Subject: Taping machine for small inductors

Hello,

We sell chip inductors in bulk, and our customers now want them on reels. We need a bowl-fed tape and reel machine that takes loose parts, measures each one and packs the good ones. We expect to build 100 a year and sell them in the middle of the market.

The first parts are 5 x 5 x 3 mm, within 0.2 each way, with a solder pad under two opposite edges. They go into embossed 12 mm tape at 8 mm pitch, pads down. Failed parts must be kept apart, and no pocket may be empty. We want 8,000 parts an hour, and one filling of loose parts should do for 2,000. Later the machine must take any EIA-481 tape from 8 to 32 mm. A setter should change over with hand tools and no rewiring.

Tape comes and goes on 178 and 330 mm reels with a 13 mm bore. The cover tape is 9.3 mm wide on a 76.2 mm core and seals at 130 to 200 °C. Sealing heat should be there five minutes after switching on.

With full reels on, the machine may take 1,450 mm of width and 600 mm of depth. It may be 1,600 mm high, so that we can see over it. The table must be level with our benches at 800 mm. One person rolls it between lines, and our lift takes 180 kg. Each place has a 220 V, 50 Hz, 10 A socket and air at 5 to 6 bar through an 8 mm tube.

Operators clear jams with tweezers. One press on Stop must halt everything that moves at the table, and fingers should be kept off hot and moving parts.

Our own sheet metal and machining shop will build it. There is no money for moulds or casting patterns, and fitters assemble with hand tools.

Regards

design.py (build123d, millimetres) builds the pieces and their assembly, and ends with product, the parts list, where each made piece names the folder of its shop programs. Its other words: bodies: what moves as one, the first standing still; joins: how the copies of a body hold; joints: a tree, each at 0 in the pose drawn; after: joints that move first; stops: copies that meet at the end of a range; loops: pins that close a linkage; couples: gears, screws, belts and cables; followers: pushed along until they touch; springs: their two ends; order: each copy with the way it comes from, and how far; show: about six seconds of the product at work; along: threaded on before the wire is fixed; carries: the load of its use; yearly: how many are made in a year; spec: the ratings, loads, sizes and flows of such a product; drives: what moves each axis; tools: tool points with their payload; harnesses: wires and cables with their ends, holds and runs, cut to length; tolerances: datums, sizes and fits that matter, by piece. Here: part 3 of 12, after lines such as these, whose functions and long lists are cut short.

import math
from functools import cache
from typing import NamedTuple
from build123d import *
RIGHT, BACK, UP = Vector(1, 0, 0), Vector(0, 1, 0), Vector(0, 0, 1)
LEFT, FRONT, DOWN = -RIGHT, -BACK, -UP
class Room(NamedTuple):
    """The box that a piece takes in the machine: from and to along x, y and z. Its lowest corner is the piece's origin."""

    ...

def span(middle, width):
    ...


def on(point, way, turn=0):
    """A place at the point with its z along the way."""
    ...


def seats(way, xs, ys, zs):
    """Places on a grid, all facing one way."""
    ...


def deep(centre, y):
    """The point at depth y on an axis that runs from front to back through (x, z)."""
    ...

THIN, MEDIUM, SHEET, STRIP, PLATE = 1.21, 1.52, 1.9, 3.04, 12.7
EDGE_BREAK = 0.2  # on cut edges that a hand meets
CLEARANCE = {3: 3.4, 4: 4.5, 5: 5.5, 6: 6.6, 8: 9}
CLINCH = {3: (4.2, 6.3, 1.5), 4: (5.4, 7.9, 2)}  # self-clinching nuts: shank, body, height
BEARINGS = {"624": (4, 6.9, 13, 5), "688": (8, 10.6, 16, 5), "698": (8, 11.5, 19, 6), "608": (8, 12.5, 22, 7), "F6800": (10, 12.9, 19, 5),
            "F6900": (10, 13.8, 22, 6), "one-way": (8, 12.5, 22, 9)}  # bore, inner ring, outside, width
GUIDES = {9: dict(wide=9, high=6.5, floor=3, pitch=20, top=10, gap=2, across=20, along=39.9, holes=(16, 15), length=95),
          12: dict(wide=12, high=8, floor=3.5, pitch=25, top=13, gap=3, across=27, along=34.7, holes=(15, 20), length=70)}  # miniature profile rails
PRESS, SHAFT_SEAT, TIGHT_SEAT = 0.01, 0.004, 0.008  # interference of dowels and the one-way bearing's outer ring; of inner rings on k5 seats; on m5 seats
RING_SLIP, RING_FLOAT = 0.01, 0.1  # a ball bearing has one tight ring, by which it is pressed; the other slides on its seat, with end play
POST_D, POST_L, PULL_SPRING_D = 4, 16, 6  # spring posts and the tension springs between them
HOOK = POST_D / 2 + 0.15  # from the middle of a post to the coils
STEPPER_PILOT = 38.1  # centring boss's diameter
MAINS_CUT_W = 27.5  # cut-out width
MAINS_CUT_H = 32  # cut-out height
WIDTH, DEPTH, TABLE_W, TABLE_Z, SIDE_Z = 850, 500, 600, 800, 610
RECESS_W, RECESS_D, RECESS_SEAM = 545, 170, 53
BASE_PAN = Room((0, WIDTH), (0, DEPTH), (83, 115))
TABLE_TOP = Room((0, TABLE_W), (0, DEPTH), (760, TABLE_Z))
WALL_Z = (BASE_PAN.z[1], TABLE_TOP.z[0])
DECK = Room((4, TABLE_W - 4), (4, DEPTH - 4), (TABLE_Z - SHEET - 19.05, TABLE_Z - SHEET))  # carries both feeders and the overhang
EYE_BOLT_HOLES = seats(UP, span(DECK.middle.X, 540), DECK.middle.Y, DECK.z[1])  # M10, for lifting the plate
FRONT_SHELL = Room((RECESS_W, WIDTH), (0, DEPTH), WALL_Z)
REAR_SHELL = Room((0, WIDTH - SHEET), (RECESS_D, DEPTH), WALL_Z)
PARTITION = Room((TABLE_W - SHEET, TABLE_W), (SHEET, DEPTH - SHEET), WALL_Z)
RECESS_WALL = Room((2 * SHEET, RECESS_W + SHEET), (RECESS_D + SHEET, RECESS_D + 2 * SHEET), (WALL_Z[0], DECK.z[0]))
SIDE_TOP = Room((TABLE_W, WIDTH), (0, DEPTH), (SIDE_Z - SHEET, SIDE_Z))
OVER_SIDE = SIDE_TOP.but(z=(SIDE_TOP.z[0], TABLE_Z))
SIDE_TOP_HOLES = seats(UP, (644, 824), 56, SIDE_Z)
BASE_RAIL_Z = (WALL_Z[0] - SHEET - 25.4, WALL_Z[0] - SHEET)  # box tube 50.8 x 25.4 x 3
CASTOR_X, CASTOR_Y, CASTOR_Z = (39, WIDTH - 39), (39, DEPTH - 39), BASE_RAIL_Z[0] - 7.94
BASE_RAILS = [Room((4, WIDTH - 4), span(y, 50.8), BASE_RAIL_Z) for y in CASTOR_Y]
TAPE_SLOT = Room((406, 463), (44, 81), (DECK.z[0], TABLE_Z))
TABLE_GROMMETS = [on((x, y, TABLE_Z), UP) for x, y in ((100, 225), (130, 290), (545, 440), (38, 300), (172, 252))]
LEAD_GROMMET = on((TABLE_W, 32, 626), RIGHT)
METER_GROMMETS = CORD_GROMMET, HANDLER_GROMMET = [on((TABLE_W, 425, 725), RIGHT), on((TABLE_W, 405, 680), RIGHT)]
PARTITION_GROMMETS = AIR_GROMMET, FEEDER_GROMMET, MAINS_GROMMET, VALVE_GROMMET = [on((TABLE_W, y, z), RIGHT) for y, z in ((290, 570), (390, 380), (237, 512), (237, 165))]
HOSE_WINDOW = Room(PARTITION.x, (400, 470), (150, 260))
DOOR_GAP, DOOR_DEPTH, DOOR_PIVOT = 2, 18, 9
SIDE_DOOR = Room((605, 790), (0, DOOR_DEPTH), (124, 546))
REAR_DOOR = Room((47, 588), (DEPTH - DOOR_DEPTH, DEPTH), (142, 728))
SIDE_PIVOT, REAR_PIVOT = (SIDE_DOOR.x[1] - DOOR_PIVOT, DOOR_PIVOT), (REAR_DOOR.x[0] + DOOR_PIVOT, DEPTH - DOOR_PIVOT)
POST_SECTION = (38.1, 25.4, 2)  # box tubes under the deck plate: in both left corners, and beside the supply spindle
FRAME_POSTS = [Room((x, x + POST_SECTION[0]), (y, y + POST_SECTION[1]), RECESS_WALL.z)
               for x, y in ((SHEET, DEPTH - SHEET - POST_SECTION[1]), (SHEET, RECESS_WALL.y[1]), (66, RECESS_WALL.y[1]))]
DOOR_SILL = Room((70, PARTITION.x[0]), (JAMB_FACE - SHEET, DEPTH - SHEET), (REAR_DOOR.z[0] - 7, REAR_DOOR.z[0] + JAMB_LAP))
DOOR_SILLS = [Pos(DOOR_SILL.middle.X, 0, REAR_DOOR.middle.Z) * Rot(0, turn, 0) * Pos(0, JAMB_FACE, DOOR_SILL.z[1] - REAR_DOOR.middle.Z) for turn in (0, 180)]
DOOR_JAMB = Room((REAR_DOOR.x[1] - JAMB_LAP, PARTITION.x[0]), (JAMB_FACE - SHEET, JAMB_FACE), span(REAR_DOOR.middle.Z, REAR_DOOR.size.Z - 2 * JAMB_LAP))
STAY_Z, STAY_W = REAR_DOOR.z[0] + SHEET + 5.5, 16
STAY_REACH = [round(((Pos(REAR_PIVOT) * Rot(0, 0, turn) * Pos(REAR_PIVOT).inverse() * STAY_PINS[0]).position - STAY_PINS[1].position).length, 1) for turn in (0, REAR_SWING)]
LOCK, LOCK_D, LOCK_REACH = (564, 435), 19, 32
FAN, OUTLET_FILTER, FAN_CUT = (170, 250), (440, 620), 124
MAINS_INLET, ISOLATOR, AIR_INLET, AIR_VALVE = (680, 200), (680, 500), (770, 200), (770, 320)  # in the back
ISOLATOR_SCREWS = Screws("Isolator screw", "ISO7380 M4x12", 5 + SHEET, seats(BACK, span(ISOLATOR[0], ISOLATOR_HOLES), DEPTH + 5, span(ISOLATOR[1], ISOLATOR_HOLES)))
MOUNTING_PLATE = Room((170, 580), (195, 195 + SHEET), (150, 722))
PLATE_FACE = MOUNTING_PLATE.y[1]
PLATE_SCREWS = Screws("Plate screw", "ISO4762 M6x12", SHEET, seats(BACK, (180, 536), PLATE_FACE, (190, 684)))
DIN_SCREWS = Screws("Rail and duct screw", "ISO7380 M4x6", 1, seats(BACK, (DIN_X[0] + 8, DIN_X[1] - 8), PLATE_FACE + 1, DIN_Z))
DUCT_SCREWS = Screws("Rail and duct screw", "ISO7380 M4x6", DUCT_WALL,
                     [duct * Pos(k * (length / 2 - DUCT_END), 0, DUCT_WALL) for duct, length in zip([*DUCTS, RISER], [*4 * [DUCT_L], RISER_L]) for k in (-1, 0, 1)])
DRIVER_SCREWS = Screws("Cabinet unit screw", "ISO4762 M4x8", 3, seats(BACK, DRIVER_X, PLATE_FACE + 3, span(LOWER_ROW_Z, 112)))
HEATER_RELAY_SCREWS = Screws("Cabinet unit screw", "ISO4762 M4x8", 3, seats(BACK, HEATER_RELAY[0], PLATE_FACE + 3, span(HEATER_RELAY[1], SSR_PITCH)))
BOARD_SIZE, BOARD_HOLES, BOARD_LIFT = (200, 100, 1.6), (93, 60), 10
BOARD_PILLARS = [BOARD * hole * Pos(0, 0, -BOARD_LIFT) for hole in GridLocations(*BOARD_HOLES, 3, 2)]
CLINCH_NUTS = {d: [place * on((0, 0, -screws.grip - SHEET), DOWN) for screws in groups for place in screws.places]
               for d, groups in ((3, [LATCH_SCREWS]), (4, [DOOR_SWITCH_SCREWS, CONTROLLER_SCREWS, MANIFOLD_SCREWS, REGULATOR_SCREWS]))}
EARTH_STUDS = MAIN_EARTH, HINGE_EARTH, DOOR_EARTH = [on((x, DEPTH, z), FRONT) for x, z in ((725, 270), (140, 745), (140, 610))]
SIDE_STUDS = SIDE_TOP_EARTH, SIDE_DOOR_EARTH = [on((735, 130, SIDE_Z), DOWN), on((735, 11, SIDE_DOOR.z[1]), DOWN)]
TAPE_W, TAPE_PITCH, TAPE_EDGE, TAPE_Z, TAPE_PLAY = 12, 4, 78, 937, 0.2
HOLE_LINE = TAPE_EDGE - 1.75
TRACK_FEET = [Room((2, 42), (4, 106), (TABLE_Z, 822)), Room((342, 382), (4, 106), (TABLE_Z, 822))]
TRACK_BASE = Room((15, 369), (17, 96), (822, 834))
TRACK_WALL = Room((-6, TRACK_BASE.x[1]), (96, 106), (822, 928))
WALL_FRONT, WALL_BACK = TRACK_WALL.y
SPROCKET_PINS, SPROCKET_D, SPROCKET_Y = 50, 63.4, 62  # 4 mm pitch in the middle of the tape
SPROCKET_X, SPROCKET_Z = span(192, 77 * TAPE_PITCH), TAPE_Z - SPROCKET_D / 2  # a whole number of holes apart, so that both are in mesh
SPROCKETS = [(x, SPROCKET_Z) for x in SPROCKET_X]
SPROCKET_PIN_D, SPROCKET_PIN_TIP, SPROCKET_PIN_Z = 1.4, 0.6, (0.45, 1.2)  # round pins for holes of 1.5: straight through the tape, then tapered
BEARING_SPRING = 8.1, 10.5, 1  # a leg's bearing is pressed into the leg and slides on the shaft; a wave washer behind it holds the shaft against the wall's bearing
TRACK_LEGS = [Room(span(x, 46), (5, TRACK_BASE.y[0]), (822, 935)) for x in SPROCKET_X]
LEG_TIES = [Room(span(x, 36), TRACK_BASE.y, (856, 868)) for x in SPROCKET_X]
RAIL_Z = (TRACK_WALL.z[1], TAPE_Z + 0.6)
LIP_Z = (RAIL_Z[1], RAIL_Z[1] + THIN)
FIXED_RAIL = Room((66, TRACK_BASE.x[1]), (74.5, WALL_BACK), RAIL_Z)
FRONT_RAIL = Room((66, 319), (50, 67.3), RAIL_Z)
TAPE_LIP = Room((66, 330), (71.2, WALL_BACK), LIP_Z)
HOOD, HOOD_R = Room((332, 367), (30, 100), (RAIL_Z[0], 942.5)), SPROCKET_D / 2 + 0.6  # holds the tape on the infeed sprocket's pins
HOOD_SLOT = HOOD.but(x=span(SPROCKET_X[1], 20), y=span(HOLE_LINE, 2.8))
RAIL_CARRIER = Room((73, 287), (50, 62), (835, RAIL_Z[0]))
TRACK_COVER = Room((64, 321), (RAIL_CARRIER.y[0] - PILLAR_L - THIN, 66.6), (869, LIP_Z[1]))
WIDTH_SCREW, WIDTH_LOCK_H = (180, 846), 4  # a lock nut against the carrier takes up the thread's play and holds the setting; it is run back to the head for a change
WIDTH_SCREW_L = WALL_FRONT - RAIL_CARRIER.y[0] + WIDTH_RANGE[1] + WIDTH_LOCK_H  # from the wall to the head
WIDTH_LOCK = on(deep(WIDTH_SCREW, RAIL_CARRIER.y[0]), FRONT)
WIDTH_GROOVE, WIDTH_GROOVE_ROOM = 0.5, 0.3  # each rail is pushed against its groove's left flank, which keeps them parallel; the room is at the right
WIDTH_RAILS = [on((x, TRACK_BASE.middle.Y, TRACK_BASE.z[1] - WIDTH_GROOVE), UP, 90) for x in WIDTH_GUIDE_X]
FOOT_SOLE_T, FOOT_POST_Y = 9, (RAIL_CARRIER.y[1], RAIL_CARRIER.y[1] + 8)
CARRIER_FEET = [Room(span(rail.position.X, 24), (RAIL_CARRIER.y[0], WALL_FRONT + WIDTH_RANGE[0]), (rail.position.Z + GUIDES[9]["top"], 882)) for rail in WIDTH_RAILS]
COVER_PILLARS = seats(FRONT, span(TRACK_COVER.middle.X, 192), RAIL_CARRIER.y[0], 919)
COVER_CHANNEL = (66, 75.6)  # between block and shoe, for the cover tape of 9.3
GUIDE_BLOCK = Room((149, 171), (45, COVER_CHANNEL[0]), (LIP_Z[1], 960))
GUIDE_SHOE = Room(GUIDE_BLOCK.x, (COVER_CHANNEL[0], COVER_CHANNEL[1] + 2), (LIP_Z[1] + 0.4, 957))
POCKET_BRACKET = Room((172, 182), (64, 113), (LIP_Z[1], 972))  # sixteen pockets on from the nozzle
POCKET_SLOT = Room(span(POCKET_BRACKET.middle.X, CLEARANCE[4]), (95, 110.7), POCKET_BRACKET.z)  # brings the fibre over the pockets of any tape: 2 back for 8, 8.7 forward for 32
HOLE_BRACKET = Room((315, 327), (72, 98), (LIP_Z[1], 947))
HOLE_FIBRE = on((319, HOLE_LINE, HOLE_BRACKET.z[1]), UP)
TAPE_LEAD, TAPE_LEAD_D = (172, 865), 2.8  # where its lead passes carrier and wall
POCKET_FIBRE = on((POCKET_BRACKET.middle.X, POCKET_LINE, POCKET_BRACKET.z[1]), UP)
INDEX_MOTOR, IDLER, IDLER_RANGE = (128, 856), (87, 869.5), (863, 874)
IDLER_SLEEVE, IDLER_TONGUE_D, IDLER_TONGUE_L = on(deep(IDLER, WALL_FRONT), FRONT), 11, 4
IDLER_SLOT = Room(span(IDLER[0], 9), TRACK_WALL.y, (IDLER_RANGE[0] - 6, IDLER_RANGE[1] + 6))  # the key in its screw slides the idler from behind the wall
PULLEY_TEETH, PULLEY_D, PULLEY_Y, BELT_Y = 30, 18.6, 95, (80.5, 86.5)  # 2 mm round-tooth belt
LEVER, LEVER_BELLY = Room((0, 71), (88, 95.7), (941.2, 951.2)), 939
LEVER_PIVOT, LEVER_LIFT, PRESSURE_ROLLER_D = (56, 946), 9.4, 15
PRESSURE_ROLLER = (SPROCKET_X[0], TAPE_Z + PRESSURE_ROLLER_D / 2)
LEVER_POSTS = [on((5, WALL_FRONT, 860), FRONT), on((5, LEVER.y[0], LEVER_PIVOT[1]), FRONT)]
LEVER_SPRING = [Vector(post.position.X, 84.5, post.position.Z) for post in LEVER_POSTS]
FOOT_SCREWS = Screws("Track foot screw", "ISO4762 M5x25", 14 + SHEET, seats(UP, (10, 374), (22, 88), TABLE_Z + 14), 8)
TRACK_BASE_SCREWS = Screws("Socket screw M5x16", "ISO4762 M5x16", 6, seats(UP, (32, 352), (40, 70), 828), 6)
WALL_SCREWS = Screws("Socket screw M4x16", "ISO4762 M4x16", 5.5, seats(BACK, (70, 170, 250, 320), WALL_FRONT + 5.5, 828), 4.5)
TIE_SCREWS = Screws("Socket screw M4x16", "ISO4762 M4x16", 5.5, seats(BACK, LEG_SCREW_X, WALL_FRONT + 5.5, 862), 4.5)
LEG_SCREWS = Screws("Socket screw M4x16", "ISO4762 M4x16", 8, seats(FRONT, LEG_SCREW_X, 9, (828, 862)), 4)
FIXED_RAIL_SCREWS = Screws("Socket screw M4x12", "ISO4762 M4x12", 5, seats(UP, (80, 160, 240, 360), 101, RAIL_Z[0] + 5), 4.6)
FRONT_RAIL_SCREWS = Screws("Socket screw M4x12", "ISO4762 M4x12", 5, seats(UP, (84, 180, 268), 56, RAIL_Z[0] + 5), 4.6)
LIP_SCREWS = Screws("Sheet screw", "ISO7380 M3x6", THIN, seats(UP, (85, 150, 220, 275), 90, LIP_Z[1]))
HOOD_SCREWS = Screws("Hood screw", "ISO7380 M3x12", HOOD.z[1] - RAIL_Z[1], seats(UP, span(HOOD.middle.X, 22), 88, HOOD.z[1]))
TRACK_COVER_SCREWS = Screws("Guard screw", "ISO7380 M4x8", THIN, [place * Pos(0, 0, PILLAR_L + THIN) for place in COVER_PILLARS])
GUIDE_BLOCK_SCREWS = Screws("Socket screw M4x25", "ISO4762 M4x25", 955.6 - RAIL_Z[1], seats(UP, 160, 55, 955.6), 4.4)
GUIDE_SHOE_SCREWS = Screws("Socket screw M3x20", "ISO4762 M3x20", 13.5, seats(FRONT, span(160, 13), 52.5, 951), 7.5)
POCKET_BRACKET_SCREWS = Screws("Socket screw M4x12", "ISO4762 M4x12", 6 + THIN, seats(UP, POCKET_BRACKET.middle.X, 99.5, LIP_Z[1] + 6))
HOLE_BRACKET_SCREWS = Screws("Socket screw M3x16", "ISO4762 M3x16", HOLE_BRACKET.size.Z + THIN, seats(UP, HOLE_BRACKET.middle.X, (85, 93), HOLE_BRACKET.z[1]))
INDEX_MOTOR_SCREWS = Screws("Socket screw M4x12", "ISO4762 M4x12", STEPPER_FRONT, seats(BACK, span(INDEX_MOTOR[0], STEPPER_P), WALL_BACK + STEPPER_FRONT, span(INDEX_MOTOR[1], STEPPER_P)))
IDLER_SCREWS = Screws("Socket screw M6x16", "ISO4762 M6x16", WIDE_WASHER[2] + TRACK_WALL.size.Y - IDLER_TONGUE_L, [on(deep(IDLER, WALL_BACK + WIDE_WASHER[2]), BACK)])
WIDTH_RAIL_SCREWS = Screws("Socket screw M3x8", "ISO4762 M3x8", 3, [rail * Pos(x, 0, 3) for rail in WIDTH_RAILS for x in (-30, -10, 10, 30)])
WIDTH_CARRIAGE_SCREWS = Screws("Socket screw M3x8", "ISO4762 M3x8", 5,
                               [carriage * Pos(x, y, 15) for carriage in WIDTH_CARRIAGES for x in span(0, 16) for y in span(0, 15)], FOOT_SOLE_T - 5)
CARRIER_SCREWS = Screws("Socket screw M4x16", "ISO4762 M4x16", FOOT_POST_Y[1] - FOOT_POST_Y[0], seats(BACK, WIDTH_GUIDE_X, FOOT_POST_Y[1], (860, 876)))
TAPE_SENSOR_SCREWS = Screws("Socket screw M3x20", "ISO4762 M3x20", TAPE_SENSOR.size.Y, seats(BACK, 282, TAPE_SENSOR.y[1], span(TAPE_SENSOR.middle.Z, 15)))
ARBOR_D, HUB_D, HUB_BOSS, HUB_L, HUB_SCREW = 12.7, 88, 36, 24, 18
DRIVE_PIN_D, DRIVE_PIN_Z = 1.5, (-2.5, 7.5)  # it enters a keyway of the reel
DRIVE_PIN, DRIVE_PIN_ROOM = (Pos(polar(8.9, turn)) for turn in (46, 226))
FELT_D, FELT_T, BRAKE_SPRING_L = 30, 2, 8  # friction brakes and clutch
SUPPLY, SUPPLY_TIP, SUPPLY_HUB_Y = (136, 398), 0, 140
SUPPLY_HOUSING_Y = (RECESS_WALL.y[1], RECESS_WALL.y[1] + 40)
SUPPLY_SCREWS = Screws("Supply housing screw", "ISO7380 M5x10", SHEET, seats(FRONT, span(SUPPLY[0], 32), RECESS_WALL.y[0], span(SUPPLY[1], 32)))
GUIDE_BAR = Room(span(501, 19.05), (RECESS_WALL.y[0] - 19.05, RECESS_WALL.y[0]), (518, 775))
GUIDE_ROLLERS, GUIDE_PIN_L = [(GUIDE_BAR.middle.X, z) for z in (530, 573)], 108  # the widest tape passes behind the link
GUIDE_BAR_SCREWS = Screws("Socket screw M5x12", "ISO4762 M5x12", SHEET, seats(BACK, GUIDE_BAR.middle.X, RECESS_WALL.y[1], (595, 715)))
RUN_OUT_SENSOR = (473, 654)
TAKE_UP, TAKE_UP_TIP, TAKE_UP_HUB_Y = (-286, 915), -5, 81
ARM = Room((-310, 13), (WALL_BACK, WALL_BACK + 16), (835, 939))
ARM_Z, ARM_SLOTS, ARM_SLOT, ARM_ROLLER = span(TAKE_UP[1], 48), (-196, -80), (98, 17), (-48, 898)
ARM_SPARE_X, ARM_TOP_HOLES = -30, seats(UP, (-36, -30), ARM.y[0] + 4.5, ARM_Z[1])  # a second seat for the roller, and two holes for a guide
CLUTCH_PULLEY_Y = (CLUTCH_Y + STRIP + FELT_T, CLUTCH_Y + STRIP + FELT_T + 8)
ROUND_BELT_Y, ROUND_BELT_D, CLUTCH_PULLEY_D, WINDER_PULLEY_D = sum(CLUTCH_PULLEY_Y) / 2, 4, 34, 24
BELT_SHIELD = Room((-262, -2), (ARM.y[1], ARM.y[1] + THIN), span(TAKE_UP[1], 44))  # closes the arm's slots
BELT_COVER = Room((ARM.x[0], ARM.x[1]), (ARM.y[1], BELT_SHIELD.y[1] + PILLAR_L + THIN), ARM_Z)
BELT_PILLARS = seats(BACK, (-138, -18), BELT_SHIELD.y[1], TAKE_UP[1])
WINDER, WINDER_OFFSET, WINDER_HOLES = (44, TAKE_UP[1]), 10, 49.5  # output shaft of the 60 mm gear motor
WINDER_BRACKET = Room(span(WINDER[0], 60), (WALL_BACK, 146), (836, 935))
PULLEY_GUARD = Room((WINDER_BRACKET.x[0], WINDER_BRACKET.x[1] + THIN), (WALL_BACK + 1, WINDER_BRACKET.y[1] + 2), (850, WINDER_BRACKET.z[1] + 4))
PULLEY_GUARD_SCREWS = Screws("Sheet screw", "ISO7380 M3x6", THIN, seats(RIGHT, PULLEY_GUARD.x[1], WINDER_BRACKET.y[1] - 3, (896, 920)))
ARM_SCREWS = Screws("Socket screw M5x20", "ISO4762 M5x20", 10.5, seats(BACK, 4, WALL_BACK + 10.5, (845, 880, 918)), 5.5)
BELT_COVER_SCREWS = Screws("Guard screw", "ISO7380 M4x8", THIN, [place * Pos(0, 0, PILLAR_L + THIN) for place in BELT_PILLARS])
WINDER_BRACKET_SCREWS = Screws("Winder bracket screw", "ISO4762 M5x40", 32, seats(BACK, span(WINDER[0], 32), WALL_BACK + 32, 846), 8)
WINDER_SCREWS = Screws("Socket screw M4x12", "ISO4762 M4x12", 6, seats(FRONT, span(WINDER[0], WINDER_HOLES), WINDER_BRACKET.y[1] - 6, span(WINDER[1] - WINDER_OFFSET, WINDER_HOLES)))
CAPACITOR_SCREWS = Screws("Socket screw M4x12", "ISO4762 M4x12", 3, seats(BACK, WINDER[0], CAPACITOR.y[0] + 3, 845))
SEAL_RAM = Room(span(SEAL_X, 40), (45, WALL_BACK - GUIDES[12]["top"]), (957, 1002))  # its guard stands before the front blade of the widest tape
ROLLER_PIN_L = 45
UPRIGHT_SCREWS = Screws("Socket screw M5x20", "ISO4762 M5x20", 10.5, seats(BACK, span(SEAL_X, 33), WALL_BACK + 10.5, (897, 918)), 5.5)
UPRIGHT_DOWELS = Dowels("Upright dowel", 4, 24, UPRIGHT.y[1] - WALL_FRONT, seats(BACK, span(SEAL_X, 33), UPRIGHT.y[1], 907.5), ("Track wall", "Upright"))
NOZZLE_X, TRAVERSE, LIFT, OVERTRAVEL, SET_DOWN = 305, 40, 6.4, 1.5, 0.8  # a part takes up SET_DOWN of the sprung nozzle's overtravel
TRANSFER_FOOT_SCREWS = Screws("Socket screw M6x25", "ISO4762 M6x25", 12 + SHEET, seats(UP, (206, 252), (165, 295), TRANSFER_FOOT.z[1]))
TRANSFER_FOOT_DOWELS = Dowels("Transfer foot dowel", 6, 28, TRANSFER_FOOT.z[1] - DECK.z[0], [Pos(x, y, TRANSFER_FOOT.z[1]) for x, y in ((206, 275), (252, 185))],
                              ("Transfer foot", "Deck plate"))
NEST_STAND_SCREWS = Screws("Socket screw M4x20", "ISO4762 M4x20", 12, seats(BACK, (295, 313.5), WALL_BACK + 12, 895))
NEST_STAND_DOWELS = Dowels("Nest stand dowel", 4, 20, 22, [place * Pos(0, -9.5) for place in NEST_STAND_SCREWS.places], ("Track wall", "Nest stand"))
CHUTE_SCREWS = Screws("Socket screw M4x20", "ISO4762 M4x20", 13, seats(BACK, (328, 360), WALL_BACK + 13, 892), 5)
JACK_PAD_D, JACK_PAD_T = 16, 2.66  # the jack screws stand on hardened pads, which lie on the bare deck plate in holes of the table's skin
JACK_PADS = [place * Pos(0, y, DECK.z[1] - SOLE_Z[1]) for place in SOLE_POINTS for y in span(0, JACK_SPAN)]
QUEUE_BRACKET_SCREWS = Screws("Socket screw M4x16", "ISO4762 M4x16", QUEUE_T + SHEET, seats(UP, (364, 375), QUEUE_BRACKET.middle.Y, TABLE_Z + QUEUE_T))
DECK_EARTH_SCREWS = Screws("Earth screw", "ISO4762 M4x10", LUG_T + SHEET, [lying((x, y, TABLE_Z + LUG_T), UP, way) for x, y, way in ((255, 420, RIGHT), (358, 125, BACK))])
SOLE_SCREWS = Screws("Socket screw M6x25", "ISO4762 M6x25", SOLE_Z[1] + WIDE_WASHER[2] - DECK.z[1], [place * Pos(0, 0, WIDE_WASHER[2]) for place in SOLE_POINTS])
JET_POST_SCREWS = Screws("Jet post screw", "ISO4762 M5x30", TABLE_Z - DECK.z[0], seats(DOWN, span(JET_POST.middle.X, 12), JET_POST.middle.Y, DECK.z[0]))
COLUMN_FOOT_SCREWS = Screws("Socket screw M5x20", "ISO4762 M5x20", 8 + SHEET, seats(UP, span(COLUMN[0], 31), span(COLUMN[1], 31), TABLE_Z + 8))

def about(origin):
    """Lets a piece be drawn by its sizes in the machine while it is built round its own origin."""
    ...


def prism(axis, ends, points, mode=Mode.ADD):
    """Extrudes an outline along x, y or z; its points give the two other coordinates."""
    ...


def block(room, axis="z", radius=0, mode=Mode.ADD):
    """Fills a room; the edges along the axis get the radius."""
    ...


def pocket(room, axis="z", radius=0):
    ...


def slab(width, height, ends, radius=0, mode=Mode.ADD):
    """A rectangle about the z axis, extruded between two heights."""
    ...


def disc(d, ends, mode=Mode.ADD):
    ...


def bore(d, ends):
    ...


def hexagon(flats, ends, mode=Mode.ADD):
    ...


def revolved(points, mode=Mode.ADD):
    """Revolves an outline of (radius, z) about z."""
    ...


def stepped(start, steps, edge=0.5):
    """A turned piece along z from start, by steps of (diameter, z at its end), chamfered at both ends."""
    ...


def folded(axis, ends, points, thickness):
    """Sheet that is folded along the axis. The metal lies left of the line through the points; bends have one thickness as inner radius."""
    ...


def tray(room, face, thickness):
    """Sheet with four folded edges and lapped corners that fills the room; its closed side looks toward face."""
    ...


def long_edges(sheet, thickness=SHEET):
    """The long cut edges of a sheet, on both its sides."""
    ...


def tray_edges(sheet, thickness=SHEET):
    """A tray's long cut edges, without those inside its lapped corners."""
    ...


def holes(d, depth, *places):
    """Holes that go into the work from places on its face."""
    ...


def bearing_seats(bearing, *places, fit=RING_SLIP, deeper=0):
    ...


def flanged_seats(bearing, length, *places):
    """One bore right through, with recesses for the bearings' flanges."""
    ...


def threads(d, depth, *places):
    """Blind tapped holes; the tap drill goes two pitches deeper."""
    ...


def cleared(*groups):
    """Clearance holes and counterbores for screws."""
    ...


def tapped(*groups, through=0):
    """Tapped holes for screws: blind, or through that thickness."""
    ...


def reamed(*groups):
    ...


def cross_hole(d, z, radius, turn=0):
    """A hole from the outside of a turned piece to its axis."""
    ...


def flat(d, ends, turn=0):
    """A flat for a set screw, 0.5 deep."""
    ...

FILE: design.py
# ================================================================ cabinet
def door_opening(door):
    pocket(Room(span(door.middle.X, door.size.X + 2 * DOOR_GAP), door.y, span(door.middle.Z, door.size.Z + 2 * DOOR_GAP)), "y", 1)


def make_base_pan(deburred=True):
    with BuildPart() as pan, about(BASE_PAN):
        tray(BASE_PAN, UP, SHEET)
        if deburred:
            chamfer(tray_edges(pan), EDGE_BREAK)
    return pan.part


def make_base_rail():
    room = BASE_RAILS[0]
    with BuildPart() as rail, about(room):
        block(room, "x", 4)
        pocket(room.but(y=span(room.middle.Y, room.size.Y - 6), z=span(room.middle.Z, room.size.Z - 6)), "x", 1)
        holes(12, 3, *seats(DOWN, CASTOR_X, room.middle.Y, room.z[0]))
    return rail.part


def make_castor_pad():
    with BuildPart() as pad:
        slab(62, 50, (0, BASE_RAIL_Z[0] - CASTOR_Z), 4)
        Hole(5)
    return pad.part


def make_front_shell(deburred=True):
    with BuildPart() as shell, about(FRONT_SHELL):
        folded("z", WALL_Z, [(RECESS_W, RECESS_WALL.y[0]), (RECESS_W, 0), (WIDTH, 0), (WIDTH, DEPTH)], SHEET)
        pocket(OVER_SIDE)
        door_opening(SIDE_DOOR)
        if deburred:
            chamfer(long_edges(shell), EDGE_BREAK)
    return shell.part


def make_rear_shell(deburred=True):
    with BuildPart() as shell, about(REAR_SHELL):
        folded("z", WALL_Z, [(REAR_SHELL.x[1], DEPTH), (0, DEPTH), (0, RECESS_D), (RECESS_SEAM, RECESS_D)], SHEET)
        pocket(OVER_SIDE)
        door_opening(REAR_DOOR)
        if deburred:
            chamfer(long_edges(shell), EDGE_BREAK)
        with Locations(on(deep(MAINS_INLET, DEPTH), BACK)):
            slab(MAINS_CUT_W, MAINS_CUT_H, (-SHEET, 0), 1, Mode.SUBTRACT)
        holes(10, SHEET, on(deep(ISOLATOR, DEPTH), BACK))
        cleared(ISOLATOR_SCREWS)
        holes(16.3, SHEET, *[on(deep(centre, DEPTH), BACK) for centre in (AIR_INLET, AIR_VALVE)])
        holes(5, SHEET, *[stud * Pos(0, 0, SHEET) for stud in (MAIN_EARTH, HINGE_EARTH)])
    return shell.part


def make_partition():
    with BuildPart() as wall, about(PARTITION):
        block(PARTITION)
        pocket(HOSE_WINDOW, "x", 15)
        holes(20, SHEET, LEAD_GROMMET, *METER_GROMMETS)
        holes(30, SHEET, *PARTITION_GROMMETS)
        for d, places in CLINCH_NUTS.items():
            holes(CLINCH[d][0], SHEET, *places)
    return wall.part


def make_recess_wall():
    with BuildPart() as wall, about(RECESS_WALL):
        block(RECESS_WALL)
        holes(16, SHEET, on(deep(SUPPLY, RECESS_WALL.y[0]), FRONT))
        holes(12.3, SHEET, on(deep(RUN_OUT_SENSOR, RECESS_WALL.y[0]), FRONT))
        cleared(SUPPLY_SCREWS, GUIDE_BAR_SCREWS)
    return wall.part

def make_side_top(deburred=True):
    with BuildPart() as top, about(SIDE_TOP):
        block(SIDE_TOP)
        if deburred:
            chamfer(top.edges().group_by(Axis.Z)[-1], EDGE_BREAK)
        holes(12, SHEET, *SIDE_TOP_HOLES)
        holes(5, SHEET, SIDE_TOP_EARTH * Pos(0, 0, SHEET))
    return top.part


def make_table_top(deburred=True):
    with BuildPart() as top, about(TABLE_TOP):
        tray(TABLE_TOP, UP, SHEET)
        pocket(TAPE_SLOT, "z", 2)
        if deburred:
            chamfer(tray_edges(top), EDGE_BREAK)
        holes(30, SHEET, *TABLE_GROMMETS)
        holes(JACK_PAD_D + 0.6, SHEET, *[pad * Pos(0, 0, SHEET) for pad in JACK_PADS])
        holes(CLEARANCE[6], TRANSFER_FOOT_DOWELS.depth, *TRANSFER_FOOT_DOWELS.places)
        cleared(FOOT_SCREWS, TRANSFER_FOOT_SCREWS, COLUMN_FOOT_SCREWS, SOLE_SCREWS, JET_POST_SCREWS, QUEUE_BRACKET_SCREWS, DECK_EARTH_SCREWS)
    return top.part


def make_deck_plate():
    with BuildPart() as deck, about(DECK):
        block(DECK, "z", 6)
        pocket(TAPE_SLOT, "z", 2)
        holes(42, TABLE_Z - DECK.z[0], *TABLE_GROMMETS)
        holes(10, DECK.size.Z, *EYE_BOLT_HOLES)
        tapped(FOOT_SCREWS, TRANSFER_FOOT_SCREWS, COLUMN_FOOT_SCREWS, SOLE_SCREWS, QUEUE_BRACKET_SCREWS, DECK_EARTH_SCREWS)
        reamed(TRANSFER_FOOT_DOWELS)
        cleared(JET_POST_SCREWS)
    return deck.part


def make_door_lug():
    with BuildPart() as lug:
        block(Room(span(0, 22), (SHEET - DOOR_PIVOT, 9), (-4.76, 0)), "z", 1)
        Hole(2.5)
    return lug.part


def make_side_door():
    with BuildPart() as door, about(SIDE_DOOR):
        tray(SIDE_DOOR, FRONT, SHEET)
        holes(6.2, SIDE_DOOR.size.Z, on((*SIDE_PIVOT, SIDE_DOOR.z[1]), UP))
        holes(5, SHEET, SIDE_DOOR_EARTH * Pos(0, 0, SHEET))
    return door.part


def make_rear_door():
    with BuildPart() as door, about(REAR_DOOR):
        tray(REAR_DOOR, BACK, SHEET)
        holes(6.2, REAR_DOOR.size.Z, on((*REAR_PIVOT, REAR_DOOR.z[1]), UP))
        holes(LOCK_D + 0.2, SHEET, on(deep(LOCK, DEPTH), BACK))
        holes(5, SHEET, DOOR_EARTH * Pos(0, 0, SHEET))
        with Locations(on(deep(FAN, DEPTH), BACK), on(deep(OUTLET_FILTER, DEPTH), BACK)):
            slab(FAN_CUT, FAN_CUT, (-SHEET, 0), 1, Mode.SUBTRACT)
    return door.part


def make_frame_post():
    room, (width, depth, wall) = FRAME_POSTS[0], POST_SECTION
    with BuildPart() as post, about(room):
        block(room, "z", 2 * wall)
        pocket(room.but(x=span(room.middle.X, width - 2 * wall), y=span(room.middle.Y, depth - 2 * wall)), "z", wall)
    return post.part


def make_door_sill():
    (front, back), (low, high) = DOOR_SILL.y, DOOR_SILL.z
    with BuildPart() as sill, about(DOOR_SILLS[0].position):
        folded("x", DOOR_SILL.x, [(front, high), (front, low), (back, low)], SHEET)
    return sill.part


def make_door_jamb():
    """The lock's cam turns in behind it."""
    with BuildPart() as jamb, about(DOOR_JAMB):
        block(DOOR_JAMB)
    return jamb.part


def make_door_stay():
    shut, opened = STAY_REACH
    with BuildPart() as stay:
        with BuildSketch():
            SlotCenterPoint((opened / 2 + 2, 0), (0, 0), STAY_W)
            SlotCenterPoint(((shut + opened) / 2 - 2, 0), (opened - 0.2, 0), 6.4, mode=Mode.SUBTRACT)
        extrude(amount=STRIP)
        Hole(3.15)
    return stay.part


def make_stay_boss():
    with BuildPart() as boss:
        stepped(REAR_DOOR.z[0] + SHEET - STAY_Z, [(12, 0)])
        Hole(2.5)
    return boss.part


def make_stay_post():
    with BuildPart() as post:
        stepped(WALL_Z[0] - STAY_Z, [(36, WALL_Z[0] + 8 - STAY_Z), (18, 0)])
        threads(5, 7, Location())
    return post.part


def make_plate_boss():
    height = MOUNTING_PLATE.y[0] - RECESS_WALL.y[1]
    with BuildPart() as boss:
        stepped(0, [(12, height)])
        threads(6, 13, Pos(0, 0, height))
    return boss.part


def make_mounting_plate():
    with BuildPart() as plate, about(MOUNTING_PLATE):
        block(MOUNTING_PLATE, "y", 5)
        cleared(PLATE_SCREWS)
        tapped(DIN_SCREWS, DUCT_SCREWS, DRIVER_SCREWS, HEATER_RELAY_SCREWS, through=SHEET)
        holes(3, SHEET, *BOARD_PILLARS)
        holes(30, SHEET, on(deep(RUN_OUT_SENSOR, PLATE_FACE), BACK))
    return plate.part


def make_interface_board():
    with BuildPart() as board:
        slab(*BOARD_SIZE[:2], (0, BOARD_SIZE[2]), 2)
        with GridLocations(*BOARD_HOLES, 3, 2):
            Hole(1.6)
    return board.part


# ================================================================ track
def make_track_foot():
    with BuildPart() as foot, about(TRACK_FEET[0].middle):
        block(TRACK_FEET[0], "z", 2)
        cleared(FOOT_SCREWS)
        tapped(TRACK_BASE_SCREWS)
    return foot.part


def make_track_base():
    with BuildPart() as base, about(TRACK_BASE):
        block(TRACK_BASE)
        with Locations(*WIDTH_RAILS), Locations((0, -WIDTH_GROOVE_ROOM / 2)):
            slab(TRACK_BASE.size.Y, GUIDES[9]["wide"] + WIDTH_GROOVE_ROOM, (0, WIDTH_GROOVE), mode=Mode.SUBTRACT)
        cleared(TRACK_BASE_SCREWS)
        tapped(WALL_SCREWS, LEG_SCREWS, WIDTH_RAIL_SCREWS)
    return base.part


def make_track_wall():
    (left, right), (low, high) = TRACK_WALL.x, TRACK_WALL.z
    lug, thick = span(LEVER_PIVOT[0], 16), TRACK_WALL.size.Y
    with BuildPart() as wall, about(TRACK_WALL):
        prism("y", TRACK_WALL.y, [(left, low, 12), (right, low), (right, high), (lug[1], high, 2), (lug[1], 952, 4), (lug[0], 952, 4), (lug[0], high, 2), (left, high, 3)])
        shafts = seats(FRONT, SPROCKET_X, WALL_FRONT, SPROCKET_Z)
        holes(13, thick, *shafts)
        bearing_seats("688", *shafts)
        holes(26, thick, on(deep(INDEX_MOTOR, WALL_BACK), BACK))
        holes(STEPPER_PILOT + 0.1, 2, on(deep(INDEX_MOTOR, WALL_BACK), BACK))
        pocket(IDLER_SLOT, "y", 3.5)
        holes(6, thick, on(deep(WIDTH_SCREW, WALL_FRONT), FRONT))
        holes(9, thick, on(deep(TAPE_LEAD, WALL_FRONT), FRONT))
        holes(3, thick, LEVER_POSTS[0])
        holes(5, thick, on(deep(LEVER_PIVOT, WALL_FRONT), FRONT))
        cleared(WALL_SCREWS, TIE_SCREWS)
        reamed(UPRIGHT_DOWELS, NEST_STAND_DOWELS)
        tapped(FIXED_RAIL_SCREWS)
        tapped(INDEX_MOTOR_SCREWS, ARM_SCREWS, WINDER_BRACKET_SCREWS, UPRIGHT_SCREWS, NEST_STAND_SCREWS, CHUTE_SCREWS, through=thick)
    return wall.part


def make_track_leg():
    room = TRACK_LEGS[0]
    seat = on(deep(SPROCKETS[0], room.y[1]), BACK)
    with BuildPart() as leg, about(room):
        block(room, "y", 3)
        holes(9, room.size.Y, seat)
        holes(11.5, BEARINGS["688"][3] + 0.5, seat)  # clears the inner ring
        bearing_seats("688", seat, fit=-PRESS)
        cleared(LEG_SCREWS)
    return leg.part


def make_leg_tie():
    with BuildPart() as tie, about(LEG_TIES[0]):
        block(LEG_TIES[0])
        tapped(LEG_SCREWS, TIE_SCREWS)
    return tie.part


def sprocket_shaft(nose, flat_end):
    """From the back of the front bearing backward."""
    between = TRACK_BASE.size.Y
    stepped(-nose, [(7.98, -BEARINGS["688"][3]), (8 - RING_SLIP, BEARING_SPRING[2]), (9.98, between), (8 + SHAFT_SEAT, between + 6)])
    flat(10, (SPROCKET_Y - TRACK_BASE.y[0], flat_end - TRACK_BASE.y[0]), -90)


def make_knob_shaft():
    with BuildPart() as shaft:
        sprocket_shaft(27, PULLEY_Y - 0.5)
        flat(8, (-27, -14), 90)
    return shaft.part


def make_infeed_shaft():
    with BuildPart() as shaft:
        sprocket_shaft(10, SPROCKET_Y + 12)
    return shaft.part


def make_sprocket():
    line, rim = HOLE_LINE - SPROCKET_Y, SPROCKET_D / 2
    with BuildPart() as sprocket:
        stepped(0, [(22, line - 1.45), (SPROCKET_D, line + 1.45)], 0.2)
        fillet(sprocket.edges().filter_by(GeomType.CIRCLE).group_by(Axis.Z)[2].sort_by(SortBy.RADIUS)[0], 1)
        with PolarLocations(0, SPROCKET_PINS), Locations(on((rim, 0, line), RIGHT)):
            revolved([(0, -0.3), (SPROCKET_PIN_D / 2, -0.3), (SPROCKET_PIN_D / 2, SPROCKET_PIN_Z[0]), (SPROCKET_PIN_TIP / 2, SPROCKET_PIN_Z[1]), (0, SPROCKET_PIN_Z[1])])
        Hole(5)
        cross_hole(4, 6, 11, -90)
    return sprocket.part


def make_hand_knob():
    with BuildPart() as knob:
        stepped(0, [(38, 6.5), (30, 20)], 1)
        bore(8, (0, 15.5))
        cross_hole(4, 10.5, 15, -90)
    return knob.part


def make_idler_sleeve():
    """Two flats on its tongue run in the wall's slot and keep it from turning with the screw."""
    near, far = (WALL_FRONT - y for y in BELT_Y[::-1])
    with BuildPart() as sleeve:
        stepped(-IDLER_TONGUE_L, [(IDLER_TONGUE_D, 0), (15, near - 1), (11, near), (7.97, far + 0.5)], 0.2)
        with GridLocations(IDLER_SLOT.size.X - 0.2 + 4, 0, 2, 1):
            slab(4, IDLER_TONGUE_D, (-IDLER_TONGUE_L, 0), mode=Mode.SUBTRACT)
        with Locations(IDLER_SLEEVE.inverse()):
            tapped(IDLER_SCREWS)
    return sleeve.part


def make_fixed_rail():
    groove = FIXED_RAIL.but(y=(FIXED_RAIL.y[0], TAPE_EDGE + TAPE_PLAY))
    with BuildPart() as rail, about(FIXED_RAIL):
        block(FIXED_RAIL)
        pocket(groove.but(z=(TAPE_Z, RAIL_Z[1])))
        pocket(groove.but(x=(HOLE_FIBRE.position.X + 2, FIXED_RAIL.x[1] + 5), y=(SPROCKET_Y, groove.y[1])), "z", 2.5)
        cleared(FIXED_RAIL_SCREWS)
        tapped(LIP_SCREWS, HOOD_SCREWS, POCKET_BRACKET_SCREWS, HOLE_BRACKET_SCREWS, through=FIXED_RAIL.size.Z)
    return rail.part


def make_front_rail():
    with BuildPart() as rail, about(FRONT_RAIL):
        block(FRONT_RAIL)
        pocket(FRONT_RAIL.but(y=(TAPE_EDGE - TAPE_W - TAPE_PLAY, FRONT_RAIL.y[1]), z=(TAPE_Z, RAIL_Z[1])))
        cleared(FRONT_RAIL_SCREWS)
        tapped(GUIDE_BLOCK_SCREWS, through=FRONT_RAIL.size.Z)
    return rail.part


def make_tape_lip(deburred=True):
    (left, right), (front, back), edge = TAPE_LIP.x, TAPE_LIP.y, TAPE_EDGE - 0.8
    start, end = POCKET_BRACKET.x[1] + 16, NOZZLE_X - 9  # the wide part keeps loaded parts in their pockets; at the fibre three lie open to tweezers
    with BuildPart() as lip, about(TAPE_LIP):
        prism("z", LIP_Z, [(left, edge, 1), (start, edge, 1), (start, front, 1), (end - 10, front, 1), (end, edge, 1), (right, edge, 1), (right, back, 1), (left, back, 1)])
        if deburred:
            chamfer(lip.edges().group_by(Axis.Z)[-1], EDGE_BREAK)
        cleared(LIP_SCREWS, POCKET_BRACKET_SCREWS, HOLE_BRACKET_SCREWS)
    return lip.part


def make_infeed_hood():
    (left, right), (low, high), seat = HOOD.x, HOOD.z, RAIL_Z[1]
    with BuildPart() as hood, about(HOOD):
        prism("y", HOOD.y, [(left, seat), (SPROCKET_X[1], seat), (SPROCKET_X[1], low), (right, low), (right, high, 3), (left, high, 1)])
        holes(2 * HOOD_R, HOOD.size.Y, on(deep(SPROCKETS[1], HOOD.y[0]), FRONT))
        fillet(hood.edges().filter_by(Axis.Y).sort_by(Axis.Z)[0], 0.8)  # the tape runs in here
        pocket(HOOD.but(y=(HOOD_SLOT.y[0], HOOD.y[1]), z=(low, seat)))
        pocket(HOOD_SLOT, "z", 1.3)
        cleared(HOOD_SCREWS)
    return hood.part


def make_rail_carrier():
    (left, right), (low, high), ear = RAIL_CARRIER.x, RAIL_CARRIER.z, COVER_PILLARS[1].position.X + 8
    seat, near, far = CARRIER_FEET[0].z[0] + FOOT_SOLE_T, CARRIER_FEET[0].x[1] + 3.5, CARRIER_FEET[1].x[0] - 3.5
    with BuildPart() as carrier, about(RAIL_CARRIER):
        prism("y", RAIL_CARRIER.y, [(left, seat), (near, seat, 3.5), (near, low), (far, low), (far, seat, 3.5), (right, seat),
                                    (right, high - 18, 7), (ear, high - 18), (ear, high), (left, high)])
        holes(8, RAIL_CARRIER.size.Y, WIDTH_LOCK)
        holes(4, RAIL_CARRIER.size.Y, *COVER_PILLARS)
        holes(6, RAIL_CARRIER.size.Y, on(deep(TAPE_LEAD, RAIL_CARRIER.y[0]), FRONT))
        tapped(TAPE_SENSOR_SCREWS, CARRIER_SCREWS, through=RAIL_CARRIER.size.Y)
        tapped(FRONT_RAIL_SCREWS)
    return carrier.part


def make_carrier_foot():
    """The carrier stands on its sole and is screwed to its post; its heel meets the wall at the narrowest track."""
    room = CARRIER_FEET[0]
    with BuildPart() as foot, about(room):
        block(room.but(z=(room.z[0], room.z[0] + FOOT_SOLE_T)))
        block(room.but(y=FOOT_POST_Y))
        cleared(WIDTH_CARRIAGE_SCREWS, CARRIER_SCREWS)
    return foot.part


def make_width_screw():
    head, length = WIDTH_SCREW_L, WIDTH_SCREW_L + 8
    with BuildPart() as screw:
        stepped(-19, [(5.96, 0), (8, head - 2), (6.2, head), (12, length)])  # the lock nut's socket passes over the head
        hexagon(5, (length - 4, length), Mode.SUBTRACT)
    return screw.part


def make_track_cover(deburred=True):
    (front, back), (low, high) = TRACK_COVER.y, TRACK_COVER.z
    with BuildPart() as cover, about(TRACK_COVER):
        folded("x", TRACK_COVER.x, [(back, high), (front, high), (front, low)], THIN)
        if deburred:
            chamfer(long_edges(cover, THIN), EDGE_BREAK)
        pocket(Room((SEAL_RAM.x[0] - 3, GUIDE_SHOE.x[1] + 4), (TAPE_EDGE - TAPE_W - 0.6, back + 2), LIP_Z), "z", 1)  # for the cover tape and the front blade
        cleared(TRACK_COVER_SCREWS, GUIDE_BLOCK_SCREWS)
    return cover.part


def make_guide_block():
    with BuildPart() as guide, about(GUIDE_BLOCK):
        block(GUIDE_BLOCK, "y", 1)
        cleared(GUIDE_BLOCK_SCREWS, GUIDE_SHOE_SCREWS)
    return guide.part


def make_guide_shoe():
    (left, right), (low, high) = GUIDE_SHOE.x, GUIDE_SHOE.z
    with BuildPart() as shoe, about(GUIDE_SHOE):
        prism("y", COVER_CHANNEL, [(left, low, 1), (right - 1, low, 8), (right - 1, high, 2), (left, high, 1)])
        block(GUIDE_SHOE.but(y=(COVER_CHANNEL[1], GUIDE_SHOE.y[1])), "y", 1)
        tapped(GUIDE_SHOE_SCREWS, through=GUIDE_SHOE.size.Y)
    return shoe.part


def make_pocket_bracket():
    (front, back), (low, high) = POCKET_BRACKET.y, POCKET_BRACKET.z
    with BuildPart() as bracket, about(POCKET_BRACKET):
        prism("x", POCKET_BRACKET.x, [(83, low), (back, low), (back, low + 6), (91, low + 6, 2.5), (91, high, 3), (front, high), (front, high - 7), (83, high - 7, 2.5)])
        holes(4, 7, POCKET_FIBRE)
        pocket(POCKET_SLOT, "z", 2)
    return bracket.part


def make_hole_bracket():
    (front, back), (low, high), heel = HOLE_BRACKET.y, HOLE_BRACKET.z, TAPE_EDGE + 2
    with BuildPart() as bracket, about(HOLE_BRACKET):
        prism("x", HOLE_BRACKET.x, [(heel, low), (back, low), (back, high, 1), (front, high, 1), (front, low + 2), (heel, low + 2)])
        holes(3, HOLE_BRACKET.size.Z, HOLE_FIBRE)
        cleared(HOLE_BRACKET_SCREWS)
    return bracket.part


def make_pressure_lever():
    (left, right), (low, high), x = LEVER.x, LEVER.z, PRESSURE_ROLLER[0]
    with BuildPart() as lever, about(LEVER):
        prism("y", LEVER.y, [(left, low), (x - 12, low, 8), (x - 4, LEVER_BELLY, 5), (x + 4, LEVER_BELLY, 5), (x + 12, low, 8), (right, low), (right, high), (left, high)])
        holes(6, LEVER.size.Y, on(deep(LEVER_PIVOT, LEVER.y[0]), FRONT))
        holes(5, LEVER.size.Y, on(deep(PRESSURE_ROLLER, LEVER.y[0]), FRONT))
        holes(3, LEVER.size.Y, LEVER_POSTS[1])
    return lever.part


def make_pressure_roller():
    groove = span(LEVER.y[0] - HOLE_LINE, SPROCKET_PIN_D + 0.8)  # room for the sprocket's pins
    with BuildPart() as roller:
        stepped(0.2, [(PRESSURE_ROLLER_D, groove[0]), (PRESSURE_ROLLER_D - 3.4, groove[1]), (PRESSURE_ROLLER_D, 15.8)])
        Hole(3.05)
    return roller.part


# ================================================================ reel holders
def brake_end(start, end):
    """The flat on a spindle's tail that turns the drive washers."""
    pocket(Room((3, 5), span(0, 8), (start, end)))


def make_supply_spindle():
    length = SUPPLY_HOUSING_Y[1] - SUPPLY_HOUSING_Y[0]
    with BuildPart() as spindle:
        stepped(SUPPLY_TIP - SUPPLY_HOUSING_Y[0],
                [(ARBOR_D, 0), (10 + SHAFT_SEAT, BEARINGS["F6800"][3]), (9.9, length - BEARINGS["608"][3]), (8 + SHAFT_SEAT, length), (8, length + 23)], 1)
        brake_end(length + 1, length + 23)
    return spindle.part


def make_supply_housing():
    length = SUPPLY_HOUSING_Y[1] - SUPPLY_HOUSING_Y[0]
    with BuildPart() as housing:
        stepped(0, [(58, 8), (32, length)])
        flanged_seats("F6800", length, on((0, 0, 0), DOWN))
        bearing_seats("608", Pos(0, 0, length), deeper=0.5)
        with Locations(on(deep(SUPPLY, SUPPLY_HOUSING_Y[0]), BACK).inverse()):
            tapped(SUPPLY_SCREWS, through=8)
    return housing.part


def make_reel_hub():
    with BuildPart() as hub:
        revolved([(0, 0), (HUB_D / 2, 0, 0.8), (HUB_D / 2, 3.5, 1.5), (HUB_BOSS / 2, 8, 2), (HUB_BOSS / 2, HUB_L, 1.5), (0, HUB_L)])
        Hole(ARBOR_D / 2 + 0.05)
        cross_hole(5, HUB_SCREW, HUB_BOSS / 2)
        holes(DRIVE_PIN_D, DRIVE_PIN_Z[1], on(DRIVE_PIN.position, DOWN))
        holes(2, 1 - DRIVE_PIN_Z[0], on(DRIVE_PIN_ROOM.position, DOWN))  # for the other hub's pin while no reel is on
    return hub.part


def make_felt_washer():
    with BuildPart() as felt:
        disc(FELT_D, (0, FELT_T))
        Hole(7)
    return felt.part


def make_drive_washer():
    with BuildPart() as washer:
        with BuildSketch():
            Circle(FELT_D / 2)
            Circle(4.1, mode=Mode.SUBTRACT)
            with Locations((4.1, 0)):
                Rectangle(2, 8)
        extrude(amount=STRIP)
    return washer.part


def make_coil_spring(outer, wire, length):
    with BuildPart() as spring:
        disc(outer, (0, length))
        Hole(outer / 2 - wire)
    return spring.part


def make_brake_spring():
    return make_coil_spring(12, 1.2, BRAKE_SPRING_L)


def pull_spring(ends, wire):
    return make_coil_spring(PULL_SPRING_D, wire, (ends[1] - ends[0]).length - 2 * HOOK)


def hooked(ends):
    """The place of a tension spring between two posts."""
    way = (ends[1] - ends[0]).normalized()
    return Plane(ends[0] + way * HOOK, z_dir=way).location


def make_lever_spring():
    return pull_spring(LEVER_SPRING, 0.6)


def make_guide_bar():
    with BuildPart() as bar, about(GUIDE_BAR):
        block(GUIDE_BAR)
        tapped(GUIDE_BAR_SCREWS)
        threads(8, 13, *[on(deep(centre, GUIDE_BAR.y[0]), FRONT) for centre in GUIDE_ROLLERS])
    return bar.part


def make_guide_pin():
    with BuildPart() as pin:
        stepped(-11, [(8, -2), (6.2, 0), (11.1, GUIDE_PIN_L)], 0.7)
        threads(4, 9, Pos(0, 0, GUIDE_PIN_L))
    return pin.part


def make_guide_roller():
    with BuildPart() as roller:
        stepped(0.3, [(15, GUIDE_PIN_L - 0.3)])
        Hole(5.65)
    return roller.part


def make_guide_link():
    apart = GUIDE_ROLLERS[1][1] - GUIDE_ROLLERS[0][1]
    with BuildPart() as link:
        with BuildSketch():
            with Locations((0, apart / 2)):
                SlotCenterToCenter(apart, 13, rotation=90)
        extrude(amount=STRIP)
        with Locations((0, 0), (0, apart)):
            Hole(CLEARANCE[4] / 2)
    return link.part

def make_take_up_arm(deburred=True):
    (left, right), (low, high) = ARM.x, ARM_Z
    with BuildPart() as arm, about(ARM):
        prism("y", ARM.y, [(left, low, 20), (TRACK_WALL.x[0], low, 5), (TRACK_WALL.x[0], ARM.z[0], 8), (right, ARM.z[0], 2), (right, high, 2), (left, high, 20)])
        for x in ARM_SLOTS:
            pocket(Room(span(x, ARM_SLOT[0]), ARM.y, span(TAKE_UP[1], ARM_SLOT[1])), "y", 8)
        if deburred:
            chamfer(arm.faces().filter_by(Axis.Y).edges(), EDGE_BREAK)
        flanged_seats("F6800", ARM.size.Y, on(deep(TAKE_UP, ARM.y[0]), FRONT))
        bearing_seats("one-way", on(deep(TAKE_UP, ARM.y[1]), BACK), fit=-PRESS)  # both its rings carry torque, and it has the clearance for two tight seats
        threads(5, 8, *seats(FRONT, (ARM_ROLLER[0], ARM_SPARE_X), ARM.y[0], ARM_ROLLER[1]))
        threads(3, 6, *ARM_TOP_HOLES)
        threads(4, 8, *BELT_PILLARS)
        cleared(ARM_SCREWS)
    return arm.part


def make_take_up_spindle():
    with BuildPart() as spindle:
        stepped(TAKE_UP_TIP - ARM.y[0], [(ARBOR_D, 0), (10 + SHAFT_SEAT, ARM.size.Y - BEARINGS["one-way"][3]), (8 + TIGHT_SEAT, CLUTCH_PULLEY_Y[1] + 0.5 - ARM.y[0]), (8, 53)], 1)
        brake_end(ARM.size.Y, 53)
    return spindle.part


def make_arm_roller():
    with BuildPart() as roller:
        stepped(0.3, [(24, ROLLER_PIN_L + 6)], 1)
        Hole(3.05)
        holes(11, 6.3, Pos(0, 0, ROLLER_PIN_L + 6))
    return roller.part


def make_clutch_pulley():
    with BuildPart() as pulley:
        stepped(-4, [(CLUTCH_PULLEY_D, 4)], 0.3)
        Torus(CLUTCH_PULLEY_D / 2, ROUND_BELT_D / 2, mode=Mode.SUBTRACT)
        Hole(7)  # its bush runs on a hardened sleeve that covers the spindle's flat
    return pulley.part


def make_pulley_guard():
    (left, right), (low, high) = PULLEY_GUARD.x, PULLEY_GUARD.z
    with BuildPart() as guard, about(PULLEY_GUARD):
        folded("y", PULLEY_GUARD.y, [(right, low), (right, high), (left, high)], THIN)
        cleared(PULLEY_GUARD_SCREWS)
    return guard.part


def make_winder_pulley():
    with BuildPart() as pulley:
        stepped(-12, [(18, -4), (WINDER_PULLEY_D, 4)], 0.3)
        Torus(WINDER_PULLEY_D / 2, ROUND_BELT_D / 2, mode=Mode.SUBTRACT)
        Hole(4)
        cross_hole(4, -8, 9, -90)
    return pulley.part


def make_winder_bracket():
    (front, back), (low, high) = WINDER_BRACKET.y, WINDER_BRACKET.z
    with BuildPart() as bracket, about(WINDER_BRACKET):
        prism("x", WINDER_BRACKET.x, [(front, low), (back, low), (back, high), (back - 6, high), (back - 6, low + 20), (front, low + 20)])
        holes(18.1, 6, on(deep(WINDER, back), BACK))
        cleared(WINDER_BRACKET_SCREWS, WINDER_SCREWS)
        tapped(PULLEY_GUARD_SCREWS, CAPACITOR_SCREWS)
    return bracket.part


def make_belt_shield():
    with BuildPart() as shield, about(BELT_SHIELD):
        block(BELT_SHIELD, "y", 3)
        holes(CLEARANCE[4], THIN, *BELT_PILLARS)
    return shield.part


def make_belt_cover(deburred=True):
    """A channel with a flap over its outer end, and an apron beside the winder's pulley."""
    (left, right), (front, back), (low, high) = BELT_COVER
    start, end = left + 4, right - 4
    with BuildPart() as cover, about(BELT_COVER):
        folded("x", (start, end), [(front, low), (back, low), (back, high), (front, high)], THIN)
        folded("z", (low + 3, high - 3), [(start, back), (left, back), (left, front + 1)], THIN)
        folded("y", (front + 1, WINDER_BRACKET.y[1]), [(end, low), (right - THIN, low), (right - THIN, PULLEY_GUARD.z[0] + 10)], THIN)
        if deburred:
            chamfer(long_edges(cover, THIN), EDGE_BREAK)
        cleared(BELT_COVER_SCREWS)
    return cover.part
